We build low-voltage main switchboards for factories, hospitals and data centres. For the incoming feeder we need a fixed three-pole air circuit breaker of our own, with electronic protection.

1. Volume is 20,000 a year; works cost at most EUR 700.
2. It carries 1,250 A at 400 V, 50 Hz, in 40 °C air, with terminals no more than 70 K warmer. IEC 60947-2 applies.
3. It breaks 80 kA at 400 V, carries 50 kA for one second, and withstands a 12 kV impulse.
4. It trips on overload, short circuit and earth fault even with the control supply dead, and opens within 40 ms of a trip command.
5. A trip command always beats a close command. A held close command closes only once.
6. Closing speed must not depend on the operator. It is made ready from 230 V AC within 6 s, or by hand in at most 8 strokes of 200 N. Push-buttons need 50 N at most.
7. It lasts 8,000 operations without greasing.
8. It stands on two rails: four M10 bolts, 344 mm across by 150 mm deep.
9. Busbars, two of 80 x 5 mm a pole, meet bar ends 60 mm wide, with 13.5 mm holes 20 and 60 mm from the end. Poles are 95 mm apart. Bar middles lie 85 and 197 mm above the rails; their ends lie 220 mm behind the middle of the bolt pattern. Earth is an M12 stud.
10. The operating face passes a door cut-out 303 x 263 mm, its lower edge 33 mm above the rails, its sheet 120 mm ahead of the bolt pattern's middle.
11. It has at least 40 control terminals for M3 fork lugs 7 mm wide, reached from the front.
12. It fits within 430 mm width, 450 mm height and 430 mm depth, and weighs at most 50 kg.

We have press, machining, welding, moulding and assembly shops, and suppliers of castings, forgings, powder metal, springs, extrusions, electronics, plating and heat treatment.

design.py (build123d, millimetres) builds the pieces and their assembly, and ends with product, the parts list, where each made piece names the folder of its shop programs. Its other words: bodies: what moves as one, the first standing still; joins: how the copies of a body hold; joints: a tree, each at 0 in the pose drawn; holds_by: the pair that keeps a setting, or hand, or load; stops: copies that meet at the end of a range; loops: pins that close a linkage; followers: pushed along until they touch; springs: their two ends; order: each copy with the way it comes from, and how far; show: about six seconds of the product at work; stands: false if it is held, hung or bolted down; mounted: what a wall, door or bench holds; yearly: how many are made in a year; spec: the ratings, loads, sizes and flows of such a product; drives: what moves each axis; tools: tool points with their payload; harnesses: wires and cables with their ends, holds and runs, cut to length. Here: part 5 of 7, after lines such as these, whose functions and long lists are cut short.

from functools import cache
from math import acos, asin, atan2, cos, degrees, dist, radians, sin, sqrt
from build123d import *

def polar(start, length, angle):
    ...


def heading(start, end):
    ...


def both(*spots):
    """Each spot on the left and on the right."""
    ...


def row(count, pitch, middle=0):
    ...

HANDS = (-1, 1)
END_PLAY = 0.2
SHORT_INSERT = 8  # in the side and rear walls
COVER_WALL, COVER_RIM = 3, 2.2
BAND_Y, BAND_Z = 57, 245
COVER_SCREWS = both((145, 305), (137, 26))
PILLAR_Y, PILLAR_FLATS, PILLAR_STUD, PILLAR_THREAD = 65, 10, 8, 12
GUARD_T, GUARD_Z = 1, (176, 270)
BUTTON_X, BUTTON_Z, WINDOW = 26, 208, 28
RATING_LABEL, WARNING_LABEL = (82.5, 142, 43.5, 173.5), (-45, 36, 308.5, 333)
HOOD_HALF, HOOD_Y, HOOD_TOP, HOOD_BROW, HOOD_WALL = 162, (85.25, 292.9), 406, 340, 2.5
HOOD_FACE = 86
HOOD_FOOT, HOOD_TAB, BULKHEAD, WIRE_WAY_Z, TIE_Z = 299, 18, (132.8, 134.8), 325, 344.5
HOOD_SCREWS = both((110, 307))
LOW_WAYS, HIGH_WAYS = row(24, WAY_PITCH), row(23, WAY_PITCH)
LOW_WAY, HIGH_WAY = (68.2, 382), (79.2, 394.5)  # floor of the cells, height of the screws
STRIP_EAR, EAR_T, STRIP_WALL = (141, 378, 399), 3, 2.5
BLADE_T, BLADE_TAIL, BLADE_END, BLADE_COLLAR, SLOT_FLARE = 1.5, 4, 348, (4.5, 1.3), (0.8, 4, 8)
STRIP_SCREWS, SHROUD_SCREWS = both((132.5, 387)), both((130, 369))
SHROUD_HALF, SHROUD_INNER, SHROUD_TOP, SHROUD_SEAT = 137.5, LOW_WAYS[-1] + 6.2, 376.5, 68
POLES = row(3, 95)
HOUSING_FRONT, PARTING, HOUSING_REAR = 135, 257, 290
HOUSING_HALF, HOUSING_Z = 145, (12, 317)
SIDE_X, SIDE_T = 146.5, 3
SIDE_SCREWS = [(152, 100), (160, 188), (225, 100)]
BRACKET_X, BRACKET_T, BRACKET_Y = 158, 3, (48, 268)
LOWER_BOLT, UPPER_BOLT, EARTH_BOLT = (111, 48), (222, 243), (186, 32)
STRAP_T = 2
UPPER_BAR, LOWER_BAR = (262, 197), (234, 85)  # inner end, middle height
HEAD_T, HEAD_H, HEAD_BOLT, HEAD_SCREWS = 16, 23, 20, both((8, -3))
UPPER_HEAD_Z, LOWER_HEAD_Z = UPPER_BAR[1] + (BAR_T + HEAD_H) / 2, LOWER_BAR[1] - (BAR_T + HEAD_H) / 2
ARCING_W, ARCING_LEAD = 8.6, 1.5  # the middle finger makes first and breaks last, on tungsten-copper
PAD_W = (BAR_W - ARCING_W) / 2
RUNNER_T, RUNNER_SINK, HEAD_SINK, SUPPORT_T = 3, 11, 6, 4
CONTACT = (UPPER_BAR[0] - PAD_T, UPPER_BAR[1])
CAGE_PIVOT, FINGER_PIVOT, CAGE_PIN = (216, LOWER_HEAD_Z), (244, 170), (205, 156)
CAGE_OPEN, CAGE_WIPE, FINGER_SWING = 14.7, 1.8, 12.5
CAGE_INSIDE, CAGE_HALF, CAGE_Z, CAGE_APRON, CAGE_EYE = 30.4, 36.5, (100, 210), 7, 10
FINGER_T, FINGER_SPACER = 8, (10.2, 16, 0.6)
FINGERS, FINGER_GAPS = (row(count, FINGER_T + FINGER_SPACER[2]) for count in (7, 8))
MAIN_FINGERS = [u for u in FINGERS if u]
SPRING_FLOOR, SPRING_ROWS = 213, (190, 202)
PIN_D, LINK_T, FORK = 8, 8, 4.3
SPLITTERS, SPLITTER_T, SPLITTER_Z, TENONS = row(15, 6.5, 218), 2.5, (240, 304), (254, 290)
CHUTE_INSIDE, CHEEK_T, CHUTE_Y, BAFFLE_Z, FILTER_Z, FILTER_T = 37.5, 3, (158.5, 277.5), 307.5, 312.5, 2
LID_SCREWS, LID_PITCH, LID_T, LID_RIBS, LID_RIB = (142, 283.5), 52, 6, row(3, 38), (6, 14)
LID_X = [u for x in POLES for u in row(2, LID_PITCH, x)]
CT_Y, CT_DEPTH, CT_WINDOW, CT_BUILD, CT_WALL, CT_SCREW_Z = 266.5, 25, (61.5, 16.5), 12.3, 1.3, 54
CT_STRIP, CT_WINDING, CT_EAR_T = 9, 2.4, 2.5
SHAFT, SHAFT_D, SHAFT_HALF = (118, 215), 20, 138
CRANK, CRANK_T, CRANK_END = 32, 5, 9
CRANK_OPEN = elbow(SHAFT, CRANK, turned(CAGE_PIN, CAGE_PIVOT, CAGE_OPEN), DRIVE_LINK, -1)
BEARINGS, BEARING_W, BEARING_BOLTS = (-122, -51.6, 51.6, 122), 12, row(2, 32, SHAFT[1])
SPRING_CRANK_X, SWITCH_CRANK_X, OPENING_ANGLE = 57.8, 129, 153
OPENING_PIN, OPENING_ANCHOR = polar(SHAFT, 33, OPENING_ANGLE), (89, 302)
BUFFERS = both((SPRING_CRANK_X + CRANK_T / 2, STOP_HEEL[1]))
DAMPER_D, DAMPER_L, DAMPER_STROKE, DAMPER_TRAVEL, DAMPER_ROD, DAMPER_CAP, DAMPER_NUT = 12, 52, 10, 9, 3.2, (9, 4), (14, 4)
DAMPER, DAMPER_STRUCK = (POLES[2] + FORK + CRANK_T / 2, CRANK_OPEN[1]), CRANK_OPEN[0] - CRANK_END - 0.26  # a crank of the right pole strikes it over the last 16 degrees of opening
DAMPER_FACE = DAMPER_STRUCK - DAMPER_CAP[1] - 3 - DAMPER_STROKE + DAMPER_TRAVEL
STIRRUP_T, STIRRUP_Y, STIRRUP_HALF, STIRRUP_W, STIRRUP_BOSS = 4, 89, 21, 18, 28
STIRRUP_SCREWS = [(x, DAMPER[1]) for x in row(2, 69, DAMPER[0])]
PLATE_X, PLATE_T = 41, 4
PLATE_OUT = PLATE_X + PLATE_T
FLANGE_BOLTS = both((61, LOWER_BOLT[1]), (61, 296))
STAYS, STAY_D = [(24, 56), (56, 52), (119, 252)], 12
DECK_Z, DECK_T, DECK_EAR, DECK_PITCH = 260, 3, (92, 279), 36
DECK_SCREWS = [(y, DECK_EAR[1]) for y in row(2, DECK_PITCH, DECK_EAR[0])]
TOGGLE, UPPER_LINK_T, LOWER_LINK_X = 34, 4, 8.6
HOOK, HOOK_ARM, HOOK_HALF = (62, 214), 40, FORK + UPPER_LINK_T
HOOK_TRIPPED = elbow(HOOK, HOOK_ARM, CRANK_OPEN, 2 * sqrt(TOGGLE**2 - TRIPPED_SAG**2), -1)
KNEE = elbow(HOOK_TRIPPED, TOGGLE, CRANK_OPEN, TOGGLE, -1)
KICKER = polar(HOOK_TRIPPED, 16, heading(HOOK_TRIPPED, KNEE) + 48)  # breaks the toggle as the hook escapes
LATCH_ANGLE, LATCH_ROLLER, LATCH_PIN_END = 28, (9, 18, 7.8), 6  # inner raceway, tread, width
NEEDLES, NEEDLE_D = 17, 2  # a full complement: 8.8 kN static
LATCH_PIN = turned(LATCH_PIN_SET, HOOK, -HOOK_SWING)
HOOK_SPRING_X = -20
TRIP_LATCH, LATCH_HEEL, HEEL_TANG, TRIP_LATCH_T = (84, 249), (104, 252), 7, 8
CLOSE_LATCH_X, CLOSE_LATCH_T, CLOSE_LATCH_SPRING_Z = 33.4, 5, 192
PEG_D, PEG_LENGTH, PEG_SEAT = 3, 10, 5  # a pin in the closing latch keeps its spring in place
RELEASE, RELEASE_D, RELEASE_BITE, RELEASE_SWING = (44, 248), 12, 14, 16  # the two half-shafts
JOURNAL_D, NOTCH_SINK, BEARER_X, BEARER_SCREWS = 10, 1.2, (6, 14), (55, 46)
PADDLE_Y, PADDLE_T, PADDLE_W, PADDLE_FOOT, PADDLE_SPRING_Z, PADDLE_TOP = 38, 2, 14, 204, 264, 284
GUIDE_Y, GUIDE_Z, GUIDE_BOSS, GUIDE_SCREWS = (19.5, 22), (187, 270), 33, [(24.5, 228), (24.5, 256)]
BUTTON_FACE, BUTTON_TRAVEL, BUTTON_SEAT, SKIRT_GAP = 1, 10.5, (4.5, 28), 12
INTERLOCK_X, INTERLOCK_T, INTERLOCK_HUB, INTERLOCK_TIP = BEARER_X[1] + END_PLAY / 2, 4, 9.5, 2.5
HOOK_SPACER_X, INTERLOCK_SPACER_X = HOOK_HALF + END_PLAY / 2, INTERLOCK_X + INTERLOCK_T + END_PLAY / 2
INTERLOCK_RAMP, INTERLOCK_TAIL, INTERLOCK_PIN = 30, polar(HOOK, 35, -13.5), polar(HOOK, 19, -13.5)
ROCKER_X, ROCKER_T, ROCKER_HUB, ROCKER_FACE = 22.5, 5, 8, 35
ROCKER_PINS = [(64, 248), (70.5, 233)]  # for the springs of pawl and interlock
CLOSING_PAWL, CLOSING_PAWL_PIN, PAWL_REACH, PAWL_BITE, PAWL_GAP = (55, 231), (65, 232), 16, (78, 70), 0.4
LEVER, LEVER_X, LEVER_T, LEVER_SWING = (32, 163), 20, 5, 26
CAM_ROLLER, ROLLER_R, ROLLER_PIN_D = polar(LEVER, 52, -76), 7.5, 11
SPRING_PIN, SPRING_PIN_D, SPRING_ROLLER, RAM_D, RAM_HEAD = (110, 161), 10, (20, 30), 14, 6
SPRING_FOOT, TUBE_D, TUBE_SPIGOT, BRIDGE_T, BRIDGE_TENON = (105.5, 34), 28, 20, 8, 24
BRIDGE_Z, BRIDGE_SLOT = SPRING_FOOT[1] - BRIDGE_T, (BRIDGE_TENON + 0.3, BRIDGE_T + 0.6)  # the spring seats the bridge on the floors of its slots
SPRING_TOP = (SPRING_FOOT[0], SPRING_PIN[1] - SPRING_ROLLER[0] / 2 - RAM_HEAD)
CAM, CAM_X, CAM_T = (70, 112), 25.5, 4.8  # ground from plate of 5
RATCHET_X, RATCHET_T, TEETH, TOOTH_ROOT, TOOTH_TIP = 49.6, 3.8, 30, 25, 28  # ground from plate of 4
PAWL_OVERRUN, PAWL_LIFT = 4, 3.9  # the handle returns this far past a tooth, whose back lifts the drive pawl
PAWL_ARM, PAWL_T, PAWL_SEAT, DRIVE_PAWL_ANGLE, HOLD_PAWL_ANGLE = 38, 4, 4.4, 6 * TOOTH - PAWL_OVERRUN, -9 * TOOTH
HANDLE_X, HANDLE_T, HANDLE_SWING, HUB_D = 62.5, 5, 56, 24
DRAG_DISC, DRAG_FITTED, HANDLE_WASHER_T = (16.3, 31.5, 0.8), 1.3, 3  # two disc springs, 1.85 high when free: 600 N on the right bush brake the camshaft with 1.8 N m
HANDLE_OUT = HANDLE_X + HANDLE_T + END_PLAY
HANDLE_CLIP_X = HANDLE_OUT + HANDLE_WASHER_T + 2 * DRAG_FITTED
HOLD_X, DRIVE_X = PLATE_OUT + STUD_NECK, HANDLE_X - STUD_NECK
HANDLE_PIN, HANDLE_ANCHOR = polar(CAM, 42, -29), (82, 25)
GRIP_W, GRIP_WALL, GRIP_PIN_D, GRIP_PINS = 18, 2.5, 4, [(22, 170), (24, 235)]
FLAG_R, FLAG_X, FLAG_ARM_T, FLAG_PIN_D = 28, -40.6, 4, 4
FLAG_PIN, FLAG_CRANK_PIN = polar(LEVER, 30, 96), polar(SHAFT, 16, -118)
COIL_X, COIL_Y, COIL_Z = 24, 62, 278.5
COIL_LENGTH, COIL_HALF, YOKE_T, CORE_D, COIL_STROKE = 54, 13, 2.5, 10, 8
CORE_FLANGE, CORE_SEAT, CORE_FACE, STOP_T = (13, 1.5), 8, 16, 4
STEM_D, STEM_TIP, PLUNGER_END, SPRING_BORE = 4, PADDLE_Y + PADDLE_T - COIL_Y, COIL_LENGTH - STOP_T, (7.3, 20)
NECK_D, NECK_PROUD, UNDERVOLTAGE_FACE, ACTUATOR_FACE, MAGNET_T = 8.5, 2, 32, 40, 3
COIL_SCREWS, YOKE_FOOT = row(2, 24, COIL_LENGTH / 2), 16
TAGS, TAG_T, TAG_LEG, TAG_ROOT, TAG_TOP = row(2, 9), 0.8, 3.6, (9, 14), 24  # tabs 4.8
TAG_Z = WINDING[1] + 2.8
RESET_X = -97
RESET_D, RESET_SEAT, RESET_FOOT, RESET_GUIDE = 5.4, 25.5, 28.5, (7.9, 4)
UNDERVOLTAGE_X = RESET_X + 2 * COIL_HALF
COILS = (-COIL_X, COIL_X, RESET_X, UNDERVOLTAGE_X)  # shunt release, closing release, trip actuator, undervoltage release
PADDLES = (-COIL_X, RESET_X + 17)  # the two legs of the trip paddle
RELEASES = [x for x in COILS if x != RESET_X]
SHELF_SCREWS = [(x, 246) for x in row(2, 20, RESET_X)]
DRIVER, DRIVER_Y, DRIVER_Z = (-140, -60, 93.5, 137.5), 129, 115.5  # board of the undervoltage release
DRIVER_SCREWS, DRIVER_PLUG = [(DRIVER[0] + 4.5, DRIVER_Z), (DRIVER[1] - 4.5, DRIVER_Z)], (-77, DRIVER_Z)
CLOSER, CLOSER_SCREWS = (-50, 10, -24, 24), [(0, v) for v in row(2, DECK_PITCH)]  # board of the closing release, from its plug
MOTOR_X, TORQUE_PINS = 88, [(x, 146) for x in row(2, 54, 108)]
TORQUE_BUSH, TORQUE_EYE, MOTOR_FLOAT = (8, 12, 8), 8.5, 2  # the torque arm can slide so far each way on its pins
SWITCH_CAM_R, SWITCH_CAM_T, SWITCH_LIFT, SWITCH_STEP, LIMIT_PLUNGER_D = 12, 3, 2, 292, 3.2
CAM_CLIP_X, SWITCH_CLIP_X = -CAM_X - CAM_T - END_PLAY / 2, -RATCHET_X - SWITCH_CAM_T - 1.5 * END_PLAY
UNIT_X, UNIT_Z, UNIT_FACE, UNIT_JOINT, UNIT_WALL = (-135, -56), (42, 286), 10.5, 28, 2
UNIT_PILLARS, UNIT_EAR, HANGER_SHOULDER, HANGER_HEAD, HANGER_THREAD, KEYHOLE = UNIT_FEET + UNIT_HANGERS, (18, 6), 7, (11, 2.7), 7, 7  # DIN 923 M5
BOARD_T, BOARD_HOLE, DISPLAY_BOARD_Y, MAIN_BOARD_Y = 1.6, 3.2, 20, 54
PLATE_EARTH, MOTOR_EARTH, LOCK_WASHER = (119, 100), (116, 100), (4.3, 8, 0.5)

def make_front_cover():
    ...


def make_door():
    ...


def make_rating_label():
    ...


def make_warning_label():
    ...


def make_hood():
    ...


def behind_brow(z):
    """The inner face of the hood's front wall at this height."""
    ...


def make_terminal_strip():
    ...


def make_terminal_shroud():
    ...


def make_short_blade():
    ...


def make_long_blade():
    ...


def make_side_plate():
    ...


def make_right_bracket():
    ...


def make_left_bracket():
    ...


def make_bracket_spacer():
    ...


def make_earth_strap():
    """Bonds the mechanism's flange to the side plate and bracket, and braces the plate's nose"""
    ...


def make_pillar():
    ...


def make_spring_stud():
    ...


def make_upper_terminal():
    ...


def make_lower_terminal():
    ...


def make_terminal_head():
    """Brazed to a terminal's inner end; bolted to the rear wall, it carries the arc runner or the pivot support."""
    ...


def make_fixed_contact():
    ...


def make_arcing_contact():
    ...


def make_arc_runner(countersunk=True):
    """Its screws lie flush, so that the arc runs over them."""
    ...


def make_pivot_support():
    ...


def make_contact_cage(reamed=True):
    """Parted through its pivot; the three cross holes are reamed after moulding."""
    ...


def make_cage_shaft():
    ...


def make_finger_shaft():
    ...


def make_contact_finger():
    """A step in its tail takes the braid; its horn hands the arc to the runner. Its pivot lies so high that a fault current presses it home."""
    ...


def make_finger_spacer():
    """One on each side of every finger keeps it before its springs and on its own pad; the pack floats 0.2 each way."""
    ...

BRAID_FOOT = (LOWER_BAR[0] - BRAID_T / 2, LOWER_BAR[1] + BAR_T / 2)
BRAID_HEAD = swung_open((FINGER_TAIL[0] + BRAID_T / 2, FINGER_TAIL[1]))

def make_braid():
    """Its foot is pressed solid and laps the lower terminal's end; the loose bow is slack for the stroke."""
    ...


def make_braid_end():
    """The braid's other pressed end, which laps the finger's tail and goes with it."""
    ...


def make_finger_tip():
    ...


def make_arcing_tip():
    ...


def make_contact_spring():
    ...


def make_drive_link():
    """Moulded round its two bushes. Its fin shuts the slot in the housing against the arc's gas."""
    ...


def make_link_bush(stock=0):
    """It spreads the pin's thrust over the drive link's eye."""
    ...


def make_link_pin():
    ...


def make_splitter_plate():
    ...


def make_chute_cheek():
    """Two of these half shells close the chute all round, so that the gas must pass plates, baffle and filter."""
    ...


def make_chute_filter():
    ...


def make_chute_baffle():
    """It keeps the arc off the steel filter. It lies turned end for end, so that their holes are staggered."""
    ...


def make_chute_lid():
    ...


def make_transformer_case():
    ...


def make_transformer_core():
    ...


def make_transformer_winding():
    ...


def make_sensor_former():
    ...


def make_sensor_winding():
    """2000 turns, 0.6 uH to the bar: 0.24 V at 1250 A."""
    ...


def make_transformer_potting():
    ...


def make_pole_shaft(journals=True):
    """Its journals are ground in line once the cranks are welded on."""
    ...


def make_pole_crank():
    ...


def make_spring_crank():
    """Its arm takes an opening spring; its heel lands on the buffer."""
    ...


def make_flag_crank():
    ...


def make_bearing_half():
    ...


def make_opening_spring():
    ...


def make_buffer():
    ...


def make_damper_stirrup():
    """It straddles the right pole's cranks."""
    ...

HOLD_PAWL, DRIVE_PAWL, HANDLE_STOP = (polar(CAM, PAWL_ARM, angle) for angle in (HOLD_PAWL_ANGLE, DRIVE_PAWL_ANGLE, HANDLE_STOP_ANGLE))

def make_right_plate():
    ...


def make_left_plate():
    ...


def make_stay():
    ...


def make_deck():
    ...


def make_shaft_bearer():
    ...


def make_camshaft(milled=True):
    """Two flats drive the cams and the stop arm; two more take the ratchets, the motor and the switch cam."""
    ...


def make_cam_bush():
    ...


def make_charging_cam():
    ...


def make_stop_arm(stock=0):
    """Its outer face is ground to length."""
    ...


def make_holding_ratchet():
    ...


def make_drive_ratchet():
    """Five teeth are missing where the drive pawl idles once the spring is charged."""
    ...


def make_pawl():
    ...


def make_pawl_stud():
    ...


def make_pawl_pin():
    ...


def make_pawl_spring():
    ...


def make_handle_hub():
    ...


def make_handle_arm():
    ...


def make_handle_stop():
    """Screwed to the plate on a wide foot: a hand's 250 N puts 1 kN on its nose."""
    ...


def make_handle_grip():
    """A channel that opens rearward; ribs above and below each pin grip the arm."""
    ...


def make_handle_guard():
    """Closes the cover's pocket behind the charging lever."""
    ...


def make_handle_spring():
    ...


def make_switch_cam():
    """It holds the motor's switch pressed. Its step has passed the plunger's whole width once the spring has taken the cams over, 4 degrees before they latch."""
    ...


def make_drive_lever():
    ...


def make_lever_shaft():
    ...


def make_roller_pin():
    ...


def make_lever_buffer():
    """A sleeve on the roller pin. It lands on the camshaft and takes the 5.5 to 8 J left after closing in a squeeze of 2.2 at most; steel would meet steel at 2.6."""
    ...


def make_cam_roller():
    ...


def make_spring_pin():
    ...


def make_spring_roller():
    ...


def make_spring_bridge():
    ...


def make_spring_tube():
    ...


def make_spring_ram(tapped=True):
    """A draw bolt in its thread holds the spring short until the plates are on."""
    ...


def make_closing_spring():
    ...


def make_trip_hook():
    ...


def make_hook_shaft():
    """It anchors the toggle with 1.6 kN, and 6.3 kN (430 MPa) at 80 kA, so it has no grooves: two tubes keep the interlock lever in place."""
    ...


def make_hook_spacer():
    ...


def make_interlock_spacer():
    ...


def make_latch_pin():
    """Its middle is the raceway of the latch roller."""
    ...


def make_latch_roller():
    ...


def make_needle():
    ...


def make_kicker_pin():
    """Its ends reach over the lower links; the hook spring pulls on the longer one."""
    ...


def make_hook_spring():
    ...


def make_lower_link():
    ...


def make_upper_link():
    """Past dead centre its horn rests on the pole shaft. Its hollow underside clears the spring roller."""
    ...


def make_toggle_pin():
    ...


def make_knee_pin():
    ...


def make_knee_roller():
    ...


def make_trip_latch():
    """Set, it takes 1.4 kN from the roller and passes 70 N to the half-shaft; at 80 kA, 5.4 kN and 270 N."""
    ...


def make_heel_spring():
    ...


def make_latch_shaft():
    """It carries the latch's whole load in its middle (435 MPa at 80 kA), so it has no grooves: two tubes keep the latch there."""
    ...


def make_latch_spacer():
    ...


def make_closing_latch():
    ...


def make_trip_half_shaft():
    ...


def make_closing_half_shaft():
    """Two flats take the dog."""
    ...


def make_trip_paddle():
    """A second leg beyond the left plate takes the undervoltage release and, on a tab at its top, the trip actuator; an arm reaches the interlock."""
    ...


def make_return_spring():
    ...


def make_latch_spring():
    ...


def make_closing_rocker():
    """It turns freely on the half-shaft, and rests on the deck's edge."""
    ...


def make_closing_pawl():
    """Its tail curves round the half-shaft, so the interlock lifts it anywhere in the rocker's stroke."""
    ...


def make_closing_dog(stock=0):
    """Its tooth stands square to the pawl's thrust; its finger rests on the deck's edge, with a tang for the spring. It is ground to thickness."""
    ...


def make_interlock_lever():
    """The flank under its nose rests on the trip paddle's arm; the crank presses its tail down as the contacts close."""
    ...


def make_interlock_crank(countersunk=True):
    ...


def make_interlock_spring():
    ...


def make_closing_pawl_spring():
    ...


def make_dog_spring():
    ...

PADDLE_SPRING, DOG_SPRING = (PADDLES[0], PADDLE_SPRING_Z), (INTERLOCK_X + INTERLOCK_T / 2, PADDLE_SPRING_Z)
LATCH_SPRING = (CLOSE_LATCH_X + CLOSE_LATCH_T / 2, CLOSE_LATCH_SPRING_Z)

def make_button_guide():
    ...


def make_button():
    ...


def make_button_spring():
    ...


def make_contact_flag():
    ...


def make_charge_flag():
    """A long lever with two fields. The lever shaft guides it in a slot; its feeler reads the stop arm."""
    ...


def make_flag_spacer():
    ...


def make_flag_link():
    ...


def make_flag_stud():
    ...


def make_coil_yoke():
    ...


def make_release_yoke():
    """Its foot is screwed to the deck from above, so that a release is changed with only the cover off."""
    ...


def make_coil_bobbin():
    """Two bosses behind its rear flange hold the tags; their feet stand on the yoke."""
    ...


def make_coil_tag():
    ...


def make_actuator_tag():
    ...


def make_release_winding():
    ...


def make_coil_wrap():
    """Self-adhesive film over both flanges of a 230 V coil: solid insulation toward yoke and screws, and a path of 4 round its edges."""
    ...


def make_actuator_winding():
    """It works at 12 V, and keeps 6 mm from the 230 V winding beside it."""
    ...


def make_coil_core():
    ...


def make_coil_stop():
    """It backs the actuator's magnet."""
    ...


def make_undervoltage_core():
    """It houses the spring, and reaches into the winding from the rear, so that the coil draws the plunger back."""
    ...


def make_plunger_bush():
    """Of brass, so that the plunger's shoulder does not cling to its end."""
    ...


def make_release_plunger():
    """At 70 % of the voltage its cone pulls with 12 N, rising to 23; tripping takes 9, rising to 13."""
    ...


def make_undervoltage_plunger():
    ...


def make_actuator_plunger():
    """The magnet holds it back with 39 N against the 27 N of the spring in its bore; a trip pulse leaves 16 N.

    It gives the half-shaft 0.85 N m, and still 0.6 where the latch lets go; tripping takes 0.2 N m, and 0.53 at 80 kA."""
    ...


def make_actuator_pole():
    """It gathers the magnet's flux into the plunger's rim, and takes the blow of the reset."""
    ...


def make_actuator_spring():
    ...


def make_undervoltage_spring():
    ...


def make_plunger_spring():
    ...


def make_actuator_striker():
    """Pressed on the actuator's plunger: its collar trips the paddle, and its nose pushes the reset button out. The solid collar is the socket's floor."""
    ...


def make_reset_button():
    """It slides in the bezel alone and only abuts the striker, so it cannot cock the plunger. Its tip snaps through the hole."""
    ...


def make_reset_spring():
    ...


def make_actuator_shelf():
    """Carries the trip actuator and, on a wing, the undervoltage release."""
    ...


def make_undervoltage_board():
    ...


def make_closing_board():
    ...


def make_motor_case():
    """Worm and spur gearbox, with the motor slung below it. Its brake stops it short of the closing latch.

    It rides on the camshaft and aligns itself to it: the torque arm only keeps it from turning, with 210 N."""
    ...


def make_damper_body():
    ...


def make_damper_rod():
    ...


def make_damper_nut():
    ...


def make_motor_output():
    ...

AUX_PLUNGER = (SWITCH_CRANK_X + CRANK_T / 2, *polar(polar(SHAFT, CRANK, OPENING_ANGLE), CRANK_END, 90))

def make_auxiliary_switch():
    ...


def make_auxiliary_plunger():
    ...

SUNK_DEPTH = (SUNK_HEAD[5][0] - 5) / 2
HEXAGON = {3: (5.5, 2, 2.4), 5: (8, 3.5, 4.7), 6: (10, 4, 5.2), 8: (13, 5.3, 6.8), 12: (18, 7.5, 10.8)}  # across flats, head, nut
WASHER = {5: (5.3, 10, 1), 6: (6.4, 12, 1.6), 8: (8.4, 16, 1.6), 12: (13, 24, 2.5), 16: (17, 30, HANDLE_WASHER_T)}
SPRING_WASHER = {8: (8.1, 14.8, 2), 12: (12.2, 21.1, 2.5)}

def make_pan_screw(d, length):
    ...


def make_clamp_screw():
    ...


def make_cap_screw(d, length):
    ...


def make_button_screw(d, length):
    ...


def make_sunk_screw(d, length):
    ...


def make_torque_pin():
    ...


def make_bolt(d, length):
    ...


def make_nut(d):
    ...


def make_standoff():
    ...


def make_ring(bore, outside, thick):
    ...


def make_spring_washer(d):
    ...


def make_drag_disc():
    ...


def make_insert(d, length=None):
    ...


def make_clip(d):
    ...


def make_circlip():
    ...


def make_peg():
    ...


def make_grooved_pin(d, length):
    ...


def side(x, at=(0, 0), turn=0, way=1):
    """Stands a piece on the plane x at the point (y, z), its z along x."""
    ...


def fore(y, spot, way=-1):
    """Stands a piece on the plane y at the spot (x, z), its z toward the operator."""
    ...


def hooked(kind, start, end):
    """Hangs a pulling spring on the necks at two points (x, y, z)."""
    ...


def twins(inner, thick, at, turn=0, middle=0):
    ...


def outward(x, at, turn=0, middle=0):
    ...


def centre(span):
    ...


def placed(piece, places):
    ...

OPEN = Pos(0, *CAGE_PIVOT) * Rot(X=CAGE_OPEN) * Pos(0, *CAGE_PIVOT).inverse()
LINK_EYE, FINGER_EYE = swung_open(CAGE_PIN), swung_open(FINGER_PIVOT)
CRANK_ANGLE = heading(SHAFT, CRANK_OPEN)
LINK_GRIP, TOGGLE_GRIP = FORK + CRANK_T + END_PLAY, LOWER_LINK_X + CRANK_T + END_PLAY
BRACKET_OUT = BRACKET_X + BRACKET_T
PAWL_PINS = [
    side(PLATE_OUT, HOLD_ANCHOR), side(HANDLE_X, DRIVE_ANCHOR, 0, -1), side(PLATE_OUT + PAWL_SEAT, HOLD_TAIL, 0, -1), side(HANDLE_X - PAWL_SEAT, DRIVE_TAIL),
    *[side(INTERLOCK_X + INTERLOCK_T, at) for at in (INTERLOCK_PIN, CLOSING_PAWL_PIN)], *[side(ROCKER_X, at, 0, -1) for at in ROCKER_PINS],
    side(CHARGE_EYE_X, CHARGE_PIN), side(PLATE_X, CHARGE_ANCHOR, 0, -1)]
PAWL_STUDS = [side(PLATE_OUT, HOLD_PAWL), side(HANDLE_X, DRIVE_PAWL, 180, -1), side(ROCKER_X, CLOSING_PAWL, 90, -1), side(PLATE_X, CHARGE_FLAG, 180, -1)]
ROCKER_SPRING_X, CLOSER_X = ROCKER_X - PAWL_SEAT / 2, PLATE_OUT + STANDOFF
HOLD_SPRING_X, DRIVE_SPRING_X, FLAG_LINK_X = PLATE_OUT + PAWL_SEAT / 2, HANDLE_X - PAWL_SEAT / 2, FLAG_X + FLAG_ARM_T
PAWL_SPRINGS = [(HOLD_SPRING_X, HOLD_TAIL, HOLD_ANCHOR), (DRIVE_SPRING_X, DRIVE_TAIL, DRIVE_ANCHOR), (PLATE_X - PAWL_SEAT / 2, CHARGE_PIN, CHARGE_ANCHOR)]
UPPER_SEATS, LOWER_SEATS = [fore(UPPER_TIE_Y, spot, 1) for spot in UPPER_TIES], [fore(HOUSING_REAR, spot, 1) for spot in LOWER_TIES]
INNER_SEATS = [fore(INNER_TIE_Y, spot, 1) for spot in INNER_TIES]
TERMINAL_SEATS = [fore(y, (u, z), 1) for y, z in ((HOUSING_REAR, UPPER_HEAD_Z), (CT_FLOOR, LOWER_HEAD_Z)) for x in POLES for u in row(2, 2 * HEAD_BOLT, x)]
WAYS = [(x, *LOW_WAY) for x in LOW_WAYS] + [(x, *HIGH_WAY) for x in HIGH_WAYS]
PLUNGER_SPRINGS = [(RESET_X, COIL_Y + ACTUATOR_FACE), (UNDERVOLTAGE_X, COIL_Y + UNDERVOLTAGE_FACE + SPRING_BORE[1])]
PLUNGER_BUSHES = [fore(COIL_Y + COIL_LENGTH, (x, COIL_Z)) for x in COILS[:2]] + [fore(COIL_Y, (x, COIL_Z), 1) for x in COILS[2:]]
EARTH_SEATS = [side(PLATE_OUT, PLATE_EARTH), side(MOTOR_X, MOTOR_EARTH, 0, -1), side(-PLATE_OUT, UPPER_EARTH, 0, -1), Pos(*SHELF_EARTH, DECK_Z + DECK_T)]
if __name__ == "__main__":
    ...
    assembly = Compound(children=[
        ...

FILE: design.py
        *placed(make_insert(4), [Pos(x, y, HOUSING_Z[1]) for y in LID_SCREWS for x in LID_X]),  # Lid insert
        *placed(make_insert(5, SHORT_INSERT), [fore(CT_Y, (x, CT_SCREW_Z), 1) for x in POLES] + [fore(HOUSING_REAR, spot, 1) for spot in HOOD_SCREWS]),  # Rear insert
        *placed(make_ring(*WASHER[6]), UPPER_SEATS + LOWER_SEATS + INNER_SEATS),  # Tie washer
        *placed(make_cap_screw(6, 30), [seat * Pos(Z=WASHER[6][2]) for seat in UPPER_SEATS]),  # Upper tie bolt
        *placed(make_cap_screw(6, 45), [seat * Pos(Z=WASHER[6][2]) for seat in LOWER_SEATS]),  # Lower tie bolt
        *placed(make_cap_screw(6, 45), [seat * Pos(Z=WASHER[6][2]) for seat in INNER_SEATS]),  # Inner tie bolt
        *placed(make_side_plate(), twins(SIDE_X, SIDE_T, LOWER_BOLT)),  # Side plate
        *placed(make_button_screw(6, 10), [place for at in SIDE_SCREWS for place in outward(SIDE_X + SIDE_T, at)]),  # Side screw
        make_left_bracket(),  # Left bracket-1
        make_right_bracket(),  # Right bracket-1
        *placed(make_bracket_spacer(), outward(SIDE_X + SIDE_T, LOWER_BOLT)),  # Bracket spacer
        *placed(make_earth_strap(), [Location((0, 0, LOWER_BOLT[1]), (0, turn, 0)) for turn in (180, 0)]),  # Earth strap
        *placed(make_bolt(8, 25), outward(BRACKET_OUT, LOWER_BOLT)),  # Lower bracket bolt
        *placed(make_nut(8), outward(SIDE_X - STRAP_T - HEXAGON[8][2], LOWER_BOLT)),  # Bracket nut
        *placed(make_ring(*WASHER[8]), outward(BRACKET_OUT, UPPER_BOLT)),  # Bracket washer
        *placed(make_spring_washer(8), outward(BRACKET_OUT + WASHER[8][2], UPPER_BOLT)),  # Bracket spring washer
        *placed(make_bolt(8, 20), outward(BRACKET_OUT + WASHER[8][2] + SPRING_WASHER[8][2], UPPER_BOLT)),  # Upper bracket bolt
        side(-BRACKET_X, EARTH_BOLT) * make_bolt(12, 35),  # Earth bolt-1
        side(-BRACKET_OUT, EARTH_BOLT, 0, -1) * make_ring(*WASHER[12]),  # Earth washer-1
        side(-BRACKET_OUT - WASHER[12][2], EARTH_BOLT, 0, -1) * make_spring_washer(12),  # Earth spring washer-1
        *placed(make_nut(12), [side(-BRACKET_OUT - WASHER[12][2] - SPRING_WASHER[12][2] - k * HEXAGON[12][2], EARTH_BOLT, 30 - 20 * k, -1) for k in range(2)]),  # Earth nut
        *placed(make_pillar(), [fore(HOUSING_FRONT, spot) for spot in COVER_SCREWS + UNIT_PILLARS]),  # Pillar
        make_front_cover(),  # Front cover-1
        *placed(make_pan_screw(5, 12), [fore(PILLAR_Y - COVER_WALL, spot) for spot in COVER_SCREWS]),  # Cover screw
        make_door(),  # Door-1
        fore(0, centre(RATING_LABEL)) * make_rating_label(),  # Rating label-1
        fore(BAND_Y, centre(WARNING_LABEL)) * make_warning_label(),  # Warning label-1
        make_hood(),  # Hood-1
        *placed(make_pan_screw(5, 10), [fore(y, spot, way) for y, way in ((BULKHEAD[0] - 0.1, -1), (HOOD_Y[1] - 0.05, 1)) for spot in HOOD_SCREWS]),  # Hood screw
        make_terminal_strip(),  # Terminal strip-1
        make_terminal_shroud(),  # Terminal shroud-1
        *placed(make_short_blade(), [fore(LOW_WAY[0], (x, LOW_WAY[1])) for x in LOW_WAYS]),  # Short blade
        *placed(make_long_blade(), [fore(HIGH_WAY[0], (x, HIGH_WAY[1])) for x in HIGH_WAYS]),  # Long blade
        *placed(make_clamp_screw(), [fore(floor - BLADE_T - 1, (x, z)) for x, floor, z in WAYS]),  # Clamp screw
        *placed(make_ring(*WASHER[5]), [fore(HOOD_FACE - EAR_T, spot) for spot in STRIP_SCREWS]),  # Strip washer
        *placed(make_pan_screw(5, 12), [fore(HOOD_FACE - EAR_T - WASHER[5][2], spot) for spot in STRIP_SCREWS]),  # Strip screw
        *placed(make_nut(5), [fore(behind_brow(spot[1] + 3), spot, 1) for spot in STRIP_SCREWS]),  # Strip nut
        *placed(make_pan_screw(3, 25), [fore(SHROUD_SEAT, spot) for spot in SHROUD_SCREWS]),  # Shroud screw
        *placed(make_nut(3), [fore(behind_brow(spot[1] + 3), spot, 1) for spot in SHROUD_SCREWS]),  # Shroud nut
        *placed(make_upper_terminal(), [Pos(x, *UPPER_BAR) for x in POLES]),  # Upper terminal
        *placed(make_lower_terminal(), [Pos(x, *LOWER_BAR) for x in POLES]),  # Lower terminal
        *placed(make_terminal_head(), [Pos(x, y, z) for y, z in ((UPPER_BAR[0], UPPER_HEAD_Z), (LOWER_BAR[0], LOWER_HEAD_Z)) for x in POLES]),  # Terminal head
        *placed(make_ring(*WASHER[6]), TERMINAL_SEATS),  # Terminal washer
        *placed(make_bolt(6, 25), [seat * Pos(Z=WASHER[6][2]) for seat in TERMINAL_SEATS]),  # Terminal bolt
        *placed(make_fixed_contact(), [Pos(u, *CONTACT) for x in POLES for u in row(2, ARCING_W + PAD_W, x)]),  # Fixed contact
        *placed(make_arcing_contact(), [Pos(x, *CONTACT) for x in POLES]),  # Arcing contact
        *placed(make_arc_runner(), [Pos(x, UPPER_BAR[0], UPPER_HEAD_Z) for x in POLES]),  # Arc runner
        *placed(make_sunk_screw(5, 12), [fore(UPPER_BAR[0] - SUNK_DEPTH, (x + u, UPPER_HEAD_Z + v)) for x in POLES for u, v in HEAD_SCREWS]),  # Runner screw
        *placed(make_pivot_support(), [Pos(x, LOWER_BAR[0], LOWER_HEAD_Z) for x in POLES]),  # Pivot support
        *placed(make_cap_screw(5, 16), [fore(LOWER_BAR[0] - SUPPORT_T, (x + u, LOWER_HEAD_Z + v)) for x in POLES for u, v in HEAD_SCREWS]),  # Support screw
        *placed(make_contact_cage(), [OPEN * Pos(x, 0, 0) for x in POLES]),  # Contact cage
        *placed(make_cage_shaft(), [side(x, CAGE_PIVOT) for x in POLES]),  # Cage shaft
        *placed(make_finger_shaft(), [side(x, FINGER_EYE) for x in POLES]),  # Finger shaft
        *placed(make_clip(7), [side(x - CAGE_HALF - END_PLAY, CAGE_PIVOT, 0, -1) for x in POLES]),  # Pivot clip
        *placed(make_clip(9), [side(x - CAGE_HALF - END_PLAY, FINGER_EYE, 0, -1) for x in POLES]),  # Finger clip
        *placed(make_contact_finger(), [OPEN * side(x + u, FINGER_PIVOT) for x in POLES for u in FINGERS]),  # Contact finger
        *placed(make_finger_spacer(), [side(x + u - FINGER_SPACER[2] / 2, FINGER_EYE) for x in POLES for u in FINGER_GAPS]),  # Finger spacer
        *placed(make_finger_tip(), [OPEN * side(x + u, CONTACT) for x in POLES for u in MAIN_FINGERS]),  # Finger tip
        *placed(make_arcing_tip(), [OPEN * side(x, CONTACT) for x in POLES]),  # Arcing tip
        *placed(make_braid(), [side(x + u, BRAID_FOOT) for x in POLES for u in FINGERS]),  # Braid
        *placed(make_braid_end(), [side(x + u, BRAID_HEAD, CAGE_OPEN) for x in POLES for u in FINGERS]),  # Braid end
        *placed(make_contact_spring(), [OPEN * fore(SPRING_FLOOR, (x + u, z), 1) for x in POLES for u in FINGERS for z in SPRING_ROWS]),  # Contact spring
        *placed(make_drive_link(), [side(x, CRANK_OPEN, heading(CRANK_OPEN, LINK_EYE)) for x in POLES]),  # Drive link
        *placed(make_link_bush(), [side(x - LINK_T / 2, eye) for x in POLES for eye in (CRANK_OPEN, LINK_EYE)]),  # Link bush
        *placed(make_link_pin(), [side(x, CRANK_OPEN) for x in POLES[::2]]),  # Link pin
        *placed(make_clip(7), [place for x in POLES for place in outward(TOGGLE_GRIP, LINK_EYE, 0, x)]),  # Cage clip
        *placed(make_clip(7), [place for x, grip in zip(POLES, (LINK_GRIP, TOGGLE_GRIP, LINK_GRIP)) for place in outward(grip, CRANK_OPEN, 0, x)]),  # Crank clip
        *placed(make_splitter_plate(), [fore(y, (x, SPLITTER_Z[0])) for x in POLES for y in SPLITTERS]),  # Splitter plate
        *placed(make_chute_cheek(), [side(x + hand * (CHUTE_INSIDE + CHEEK_T), (y, HOUSING_Z[1]), turn, -hand) for x in POLES for hand, y, turn in zip(HANDS, CHUTE_Y, (0, 180))]),  # Chute cheek
        *placed(make_chute_baffle(), [Pos(x, sum(CHUTE_Y) / 2, BAFFLE_Z) * Rot(Z=180) for x in POLES]),  # Chute baffle
        *placed(make_chute_filter(), [Pos(x, sum(CHUTE_Y) / 2, FILTER_Z) for x in POLES]),  # Chute filter
        *placed(make_chute_lid(), [Pos(x, 0, HOUSING_Z[1]) for x in POLES]),  # Chute lid
        *placed(make_pan_screw(4, 16), [Pos(x, y, HOUSING_Z[1] + LID_T) for y in LID_SCREWS for x in LID_X]),  # Lid screw
        *placed(make_transformer_case(), [fore(CT_Y, (x, LOWER_BAR[1]), 1) for x in POLES]),  # Transformer case
        *placed(make_transformer_core(), [fore(CT_Y, (x, LOWER_BAR[1]), 1) for x in POLES]),  # Transformer core
        *placed(make_transformer_winding(), [fore(CT_Y, (x, LOWER_BAR[1]), 1) for x in POLES]),  # Transformer winding
        *placed(make_sensor_former(), [fore(CT_Y, (x, LOWER_BAR[1]), 1) for x in POLES]),  # Sensor former
        *placed(make_sensor_winding(), [fore(CT_Y, (x, LOWER_BAR[1]), 1) for x in POLES]),  # Sensor winding
        *placed(make_transformer_potting(), [fore(CT_Y, (x, LOWER_BAR[1]), 1) for x in POLES]),  # Transformer potting
        *placed(make_pan_screw(5, 10), [fore(CT_Y + CT_EAR_T, (x, CT_SCREW_Z), 1) for x in POLES]),  # Transformer screw
        side(0, SHAFT) * make_pole_shaft(),  # Pole shaft-1
        *placed(make_pole_crank(), [place for x, fork in zip(POLES, (FORK, LOWER_LINK_X, FORK)) for place in twins(fork, CRANK_T, SHAFT, CRANK_ANGLE, x)]),  # Pole crank
        *placed(make_spring_crank(), twins(SPRING_CRANK_X, CRANK_T, SHAFT)),  # Spring crank
        side(SWITCH_CRANK_X, SHAFT, OPENING_ANGLE) * make_pole_crank(),  # Pole crank-7
        side(FLAG_X, SHAFT) * make_flag_crank(),  # Flag crank-1
        *placed(make_bearing_half(), [side(x, SHAFT, turn) for turn in (0, 180) for x in BEARINGS]),  # Bearing half
        *placed(make_cap_screw(6, 45), [fore(2 * SHAFT[0] - HOUSING_FRONT, (x, z)) for x in BEARINGS for z in BEARING_BOLTS]),  # Bearing screw
        *placed(make_buffer(), [fore(HOUSING_FRONT, spot) for spot in BUFFERS]),  # Buffer
        Pos(DAMPER[0], 0, DAMPER[1]) * make_damper_stirrup(),  # Damper stirrup-1
        *placed(make_cap_screw(5, 16), [fore(HOUSING_FRONT - STIRRUP_T, spot) for spot in STIRRUP_SCREWS]),  # Stirrup screw
        fore(DAMPER_FACE, DAMPER, 1) * make_damper_body(),  # Damper body-1
        fore(DAMPER_FACE - DAMPER_TRAVEL, DAMPER, 1) * make_damper_rod(),  # Damper rod-1
        *placed(make_damper_nut(), [fore(STIRRUP_Y - STIRRUP_T, DAMPER), fore(STIRRUP_Y, DAMPER, 1)]),  # Damper nut
        *placed(make_spring_stud(), [side(hand * SPRING_CRANK_X, OPENING_PIN, 0, -hand) for hand in HANDS] + outward(PLATE_OUT, OPENING_ANCHOR)),  # Spring stud
        *placed(make_spring_stud(), [side(PLATE_OUT, HANDLE_ANCHOR), side(HANDLE_X, HANDLE_PIN, 0, -1)]),  # Spring stud
        *placed(make_opening_spring(), [hooked("opening", (hand * HOLD_X, *OPENING_PIN), (hand * HOLD_X, *OPENING_ANCHOR)) for hand in HANDS]),  # Opening spring
        make_left_plate(),  # Left plate-1
        make_right_plate(),  # Right plate-1
        *placed(make_cap_screw(8, 16), [fore(HOUSING_FRONT - PLATE_T - STRAP_T * (z == LOWER_BOLT[1]), (x, z)) for x, z in FLANGE_BOLTS]),  # Flange bolt
        *placed(make_stay(), [side(0, at) for at in STAYS]),  # Stay
        *placed(make_button_screw(6, 12), [place for at in STAYS for place in outward(PLATE_OUT, at)]),  # Stay screw
        make_deck(),  # Deck-1
        *placed(make_pan_screw(4, 8), [side(-PLATE_OUT, at, 0, -1) for at in DECK_SCREWS]),  # Deck screw
        *placed(make_standoff(), [side(PLATE_OUT, at) for at in DECK_SCREWS]),  # Deck standoff
        side(CLOSER_X, DECK_EAR, 90) * Pos(*CLOSER[::2]) * make_closing_board(),  # Closing board-1
        *placed(make_pan_screw(4, 8), [side(CLOSER_X + BOARD_T, at) for at in DECK_SCREWS]),  # Standoff screw
        side(BEARER_X[0], RELEASE) * make_shaft_bearer(),  # Shaft bearer-1
        *placed(make_pan_screw(3, 8), [Pos(sum(BEARER_X) / 2, y, DECK_Z + DECK_T) for y in BEARER_SCREWS]),  # Bearer screw
        side(0, CAM) * make_camshaft(),  # Camshaft-1
        *placed(make_cam_bush(), outward(PLATE_X, CAM)),  # Cam bush
        *placed(make_charging_cam(), twins(CAM_X, CAM_T, CAM)),  # Charging cam
        side(CAM_X + CAM_T, CAM) * make_stop_arm(),  # Stop arm-1
        side(CAM_CLIP_X, CAM, 90, -1) * make_circlip(),  # Cam clip-1
        side(-RATCHET_X - END_PLAY - SWITCH_CAM_T, CAM) * make_switch_cam(),  # Switch cam-1
        side(SWITCH_CLIP_X, CAM, 90, -1) * make_clip(12),  # Switch clip-1
        side(RATCHET_X, CAM) * make_holding_ratchet(),  # Holding ratchet-1
        side(RATCHET_X + RATCHET_T, CAM) * make_drive_ratchet(),  # Drive ratchet-1
        side(RATCHET_X + 2 * RATCHET_T, CAM) * make_handle_hub(),  # Handle hub-1
        side(HANDLE_OUT, CAM) * make_ring(*WASHER[16]),  # Handle washer-1
        *placed(make_drag_disc(), outward(0, CAM, 0, HANDLE_CLIP_X - DRAG_FITTED)),  # Drag disc
        side(HANDLE_CLIP_X, CAM, 90) * make_clip(12),  # Handle clip-1
        *placed(make_pawl(), [side(HOLD_X - PAWL_T / 2, HOLD_PAWL, HOLD_PAWL_ANGLE), side(DRIVE_X - PAWL_T / 2, DRIVE_PAWL, DRIVE_PAWL_ANGLE - PAWL_LIFT)]),  # Pawl
        *placed(make_pawl_stud(), PAWL_STUDS),  # Pawl stud
        *placed(make_clip(5), [stud * Pos(Z=PAWL_SEAT + PAWL_T + END_PLAY / 2) for stud in PAWL_STUDS]),  # Pawl clip
        *placed(make_pawl_pin(), PAWL_PINS),  # Pawl pin
        *placed(make_pawl_spring(), [hooked("pawl", (x, *tail), (x, *anchor)) for x, tail, anchor in PAWL_SPRINGS]),  # Pawl spring
        side(HANDLE_X, CAM) * make_handle_arm(),  # Handle arm-1
        Pos(HANDLE_X + HANDLE_T / 2, 0, 0) * make_handle_grip(),  # Handle grip-1
        *placed(make_grooved_pin(GRIP_PIN_D, GRIP_W), [side(HANDLE_X + (HANDLE_T - GRIP_W) / 2, at) for at in GRIP_PINS]),  # Grip pin
        side(PLATE_OUT, HANDLE_STOP) * make_handle_stop(),  # Handle stop-1
        side(PLATE_X, HANDLE_STOP, 0, -1) * make_button_screw(6, 12),  # Stop screw-1
        hooked("handle", (DRIVE_X, *HANDLE_PIN), (HOLD_X, *HANDLE_ANCHOR)) * make_handle_spring(),  # Handle spring-1
        side(0, LEVER) * make_lever_shaft(),  # Lever shaft-1
        *placed(make_drive_lever(), twins(LEVER_X, LEVER_T, LEVER)),  # Drive lever
        side(0, CAM_ROLLER) * make_roller_pin(),  # Roller pin-1
        side(0, CAM_ROLLER) * make_lever_buffer(),  # Lever buffer-1
        *placed(make_cam_roller(), outward(CAM_X, CAM_ROLLER)),  # Cam roller
        *placed(make_clip(7), outward(CAM_X + CAM_T + END_PLAY / 2, CAM_ROLLER)),  # Roller clip
        side(0, SPRING_PIN) * make_spring_pin(),  # Spring pin-1
        side(0, SPRING_PIN) * make_spring_roller(),  # Spring roller-1
        *placed(make_clip(9), outward(SPRING_ROLLER[1] / 2 + END_PLAY, SPRING_PIN, 180)),  # Spring clip
        Pos(0, *SPRING_TOP) * make_spring_ram(),  # Spring ram-1
        Pos(0, SPRING_FOOT[0], BRIDGE_Z) * make_spring_bridge(),  # Spring bridge-1
        Pos(0, *SPRING_FOOT) * make_spring_tube(),  # Spring tube-1
        Pos(0, *SPRING_FOOT) * make_closing_spring(),  # Closing spring-1
        side(0, HOOK) * make_hook_shaft(),  # Hook shaft-1
        *placed(make_trip_hook(), twins(FORK, UPPER_LINK_T, HOOK)),  # Trip hook
        side(0, LATCH_PIN) * make_latch_pin(),  # Latch pin-1
        side(0, LATCH_PIN) * make_latch_roller(),  # Latch roller-1
        *placed(make_needle(), [side(0, polar(LATCH_PIN, (LATCH_ROLLER[0] + NEEDLE_D) / 2, 360 * k / NEEDLES)) for k in range(NEEDLES)]),  # Latch needle
        side(0, KICKER) * make_kicker_pin(),  # Kicker pin-1
        hooked("hook", (HOOK_SPRING_X, *KICKER), (HOOK_SPRING_X, *STAYS[2])) * make_hook_spring(),  # Hook spring-1
        *placed(make_lower_link(), twins(LOWER_LINK_X, CRANK_T, HOOK_TRIPPED, heading(HOOK_TRIPPED, KNEE))),  # Lower link

        *placed(make_upper_link(), twins(FORK, UPPER_LINK_T, KNEE, heading(KNEE, CRANK_OPEN))),  # Upper link
        *placed(make_toggle_pin(), [side(0, HOOK_TRIPPED), side(0, CRANK_OPEN)] + [side(x, LINK_EYE) for x in POLES]),  # Toggle pin
        *placed(make_clip(7), outward(TOGGLE_GRIP, HOOK_TRIPPED)),  # Hook clip
        side(0, KNEE) * make_knee_pin(),  # Knee pin-1
        *placed(make_knee_roller(), outward(LEVER_X, KNEE)),  # Knee roller
        *placed(make_clip(7), outward(LEVER_X + LEVER_T + END_PLAY, KNEE)),  # Knee clip
        side(0, TRIP_LATCH) * make_latch_shaft(),  # Latch shaft-1
        side(0, TRIP_LATCH) * make_trip_latch(),  # Trip latch-1
        *placed(make_latch_spacer(), outward((TRIP_LATCH_T + END_PLAY) / 2, TRIP_LATCH)),  # Latch spacer
        side(CLOSE_LATCH_X, LEVER) * make_closing_latch(),  # Closing latch-1
        Pos(0, *LATCH_HEEL) * make_heel_spring(),  # Heel spring-1
        fore(PADDLE_Y + PEG_SEAT, LATCH_SPRING) * make_peg(),  # Latch peg-1
        side(CLOSE_LATCH_X + CLOSE_LATCH_T + END_PLAY / 2, LEVER) * make_ring(*WASHER[12]),  # Latch washer-1
        side(0, RELEASE) * make_trip_half_shaft(),  # Trip half shaft-1
        side(0, RELEASE) * make_closing_half_shaft(),  # Closing half shaft-1
        fore(PADDLE_Y + PADDLE_T, (PADDLES[0], RELEASE[1])) * make_trip_paddle(),  # Trip paddle-1
        side(ROCKER_X, RELEASE) * make_closing_rocker(),  # Closing rocker-1
        side(INTERLOCK_X, CLOSING_PAWL) * make_closing_pawl(),  # Closing pawl-1
        hooked("closing pawl", (ROCKER_SPRING_X, *CLOSING_PAWL_PIN), (ROCKER_SPRING_X, *ROCKER_PINS[0])) * make_closing_pawl_spring(),  # Closing pawl spring-1
        side(INTERLOCK_X, RELEASE) * make_closing_dog(),  # Closing dog-1
        fore(ROCKER_FACE, DOG_SPRING) * make_dog_spring(),  # Dog spring-1
        side(INTERLOCK_X, HOOK) * make_interlock_lever(),  # Interlock lever-1
        side(INTERLOCK_X, SHAFT) * make_interlock_crank(),  # Interlock crank-1
        side(HOOK_SPACER_X, HOOK) * make_hook_spacer(),  # Hook spacer-1
        side(INTERLOCK_SPACER_X, HOOK) * make_interlock_spacer(),  # Interlock spacer-1
        hooked("interlock", (ROCKER_SPRING_X, *INTERLOCK_PIN), (ROCKER_SPRING_X, *ROCKER_PINS[1])) * make_interlock_spring(),  # Interlock spring-1
        *placed(make_pan_screw(3, 10), [fore(PADDLE_Y, (x, RELEASE[1])) for x in PADDLES]),  # Paddle screw
        fore(PADDLE_Y, PADDLE_SPRING) * make_return_spring(),  # Return spring-1
        *placed(make_plunger_spring(), [fore(COIL_Y + CORE_SEAT, (x, COIL_Z), 1) for x in COILS[:2]]),  # Plunger spring
        fore(PADDLE_Y, LATCH_SPRING) * make_latch_spring(),  # Latch spring-1
        make_button_guide(),  # Button guide-1
        make_handle_guard(),  # Handle guard-1
        *placed(make_pan_screw(2.9, 13), [place for at in GUIDE_SCREWS for place in outward(PLATE_OUT + GUARD_T / 2, at, 0, GUARD_T / 2)]),  # Guide screw
        Pos(-BUTTON_X, 0, BUTTON_Z) * make_button(),  # Open button-1
        Pos(BUTTON_X, 0, BUTTON_Z) * make_button(),  # Close button-1
        *placed(make_button_spring(), [fore(BUTTON_SEAT[1], spot) for spot in both((BUTTON_X, BUTTON_Z))]),  # Button spring
        *placed(make_clip(6), [fore(GUIDE_BOSS, spot, 1) * Rot(Z=90) for spot in both((BUTTON_X, BUTTON_Z))]),  # Button clip
        side(FLAG_X, LEVER) * make_contact_flag(),  # Contact flag-1
        make_charge_flag(),  # Charge flag-1
        side(LEVER_X + LEVER_T + END_PLAY / 2, LEVER) * make_flag_spacer(),  # Flag spacer-1
        *placed(make_flag_stud(), [side(FLAG_LINK_X, at) for at in (FLAG_PIN, FLAG_CRANK_PIN)]),  # Flag stud
        side(FLAG_LINK_X + END_PLAY / 2, FLAG_PIN, heading(FLAG_PIN, FLAG_CRANK_PIN)) * make_flag_link(),  # Flag link-1
        *placed(make_clip(4), [side(FLAG_LINK_X + 1.7, at) for at in (FLAG_PIN, FLAG_CRANK_PIN)]),  # Flag clip
        *placed(make_release_yoke(), [Pos(-COIL_X, COIL_Y, COIL_Z), Pos(COIL_X, COIL_Y + COIL_LENGTH, COIL_Z) * Rot(Z=180)]),  # Release yoke
        *placed(make_coil_yoke(), [Pos(x, COIL_Y, COIL_Z) for x in COILS[2:]]),  # Coil yoke
        *placed(make_coil_bobbin(), [fore(COIL_Y, (x, COIL_Z), 1) * Rot(Z=180) for x in COILS]),  # Coil bobbin
        *placed(make_coil_tag(), [side(x + u, (COIL_Y + TAG_Z, COIL_Z)) for x in RELEASES for u in TAGS]),  # Coil tag
        *placed(make_actuator_tag(), [side(RESET_X + u, (COIL_Y + TAG_Z, COIL_Z)) for u in TAGS]),  # Actuator tag
        *placed(make_coil_core(), [fore(COIL_Y, (x, COIL_Z), 1) for x in COILS[:2]]),  # Coil core
        *placed(make_pan_screw(3, 5), [Location((x, COIL_Y + y, DECK_Z), (180, 0, 0)) for x in COILS[2:] for y in COIL_SCREWS]),  # Coil screw
        *placed(make_cap_screw(3, 6), [Pos(hand * (COIL_X - YOKE_FOOT), COIL_Y + y, DECK_Z + DECK_T + YOKE_T) for hand in HANDS for y in COIL_SCREWS]),  # Release screw
        *placed(make_release_winding(), [fore(COIL_Y, (x, COIL_Z), 1) for x in RELEASES]),  # Release winding
        *placed(make_coil_wrap(), [fore(COIL_Y, (x, COIL_Z), 1) * Rot(Z=180) for x in RELEASES]),  # Coil wrap
        *placed(make_release_plunger(), [fore(COIL_Y, (x, COIL_Z), 1) for x in COILS[:2]]),  # Release plunger
        *placed(make_plunger_bush(), PLUNGER_BUSHES),  # Plunger bush
        fore(COIL_Y, (RESET_X, COIL_Z), 1) * make_actuator_winding(),  # Actuator winding-1
        fore(COIL_Y, (RESET_X, COIL_Z), 1) * make_actuator_plunger(),  # Actuator plunger-1
        fore(PLUNGER_SPRINGS[0][1], (RESET_X, COIL_Z)) * make_actuator_spring(),  # Actuator spring-1
        fore(PLUNGER_SPRINGS[1][1], (UNDERVOLTAGE_X, COIL_Z)) * make_undervoltage_spring(),  # Undervoltage spring-1
        fore(COIL_Y, (RESET_X, COIL_Z), 1) * make_actuator_pole(),  # Actuator pole-1
        fore(COIL_Y + PLUNGER_END, (RESET_X, COIL_Z)) * make_ring(0, CORE_D, MAGNET_T),  # Actuator magnet-1
        fore(COIL_Y, (RESET_X, COIL_Z), 1) * make_coil_stop(),  # Coil stop-1
        fore(COIL_Y, (RESET_X, COIL_Z), 1) * make_actuator_striker(),  # Actuator striker-1
        fore(UNIT_FACE, (RESET_X, COIL_Z), 1) * make_reset_button(),  # Reset button-1
        fore(RESET_SEAT, (RESET_X, COIL_Z)) * make_reset_spring(),  # Reset spring-1
        fore(COIL_Y, (UNDERVOLTAGE_X, COIL_Z), 1) * make_undervoltage_plunger(),  # Undervoltage plunger-1
        fore(COIL_Y, (UNDERVOLTAGE_X, COIL_Z), 1) * make_undervoltage_core(),  # Undervoltage core-1
        fore(DRIVER_Y, DRIVER[::2]) * make_undervoltage_board(),  # Undervoltage board-1
        *placed(make_insert(3), [fore(DRIVER_Y, spot) for spot in DRIVER_SCREWS]),  # Front insert M3
        *placed(make_pan_screw(3, 8), [fore(DRIVER_Y - BOARD_T, spot) for spot in DRIVER_SCREWS]),  # Undervoltage screw
        Pos(RESET_X, 0, 0) * make_actuator_shelf(),  # Actuator shelf-1
        *placed(make_cap_screw(5, 10), [fore(HOUSING_FRONT - DECK_T, spot) for spot in SHELF_SCREWS]),  # Shelf screw
        make_motor_case(),  # Motor case-1
        side(MOTOR_X, CAM) * make_motor_output(),  # Motor output-1
        *placed(make_ring(*TORQUE_BUSH), [fore(HOUSING_FRONT - MOTOR_FLOAT, spot) for spot in TORQUE_PINS]),  # Torque bush
        *placed(make_torque_pin(), [fore(HOUSING_FRONT, spot) for spot in TORQUE_PINS]),  # Motor screw
        *placed(make_ring(*LOCK_WASHER), EARTH_SEATS),  # Earth lock washer
        *placed(make_cap_screw(4, 6), [seat * Pos(Z=LOCK_WASHER[2]) for seat in EARTH_SEATS]),  # Earth screw
        make_auxiliary_switch(),  # Auxiliary switch-1
        Pos(*AUX_PLUNGER) * make_auxiliary_plunger(),  # Auxiliary plunger-1
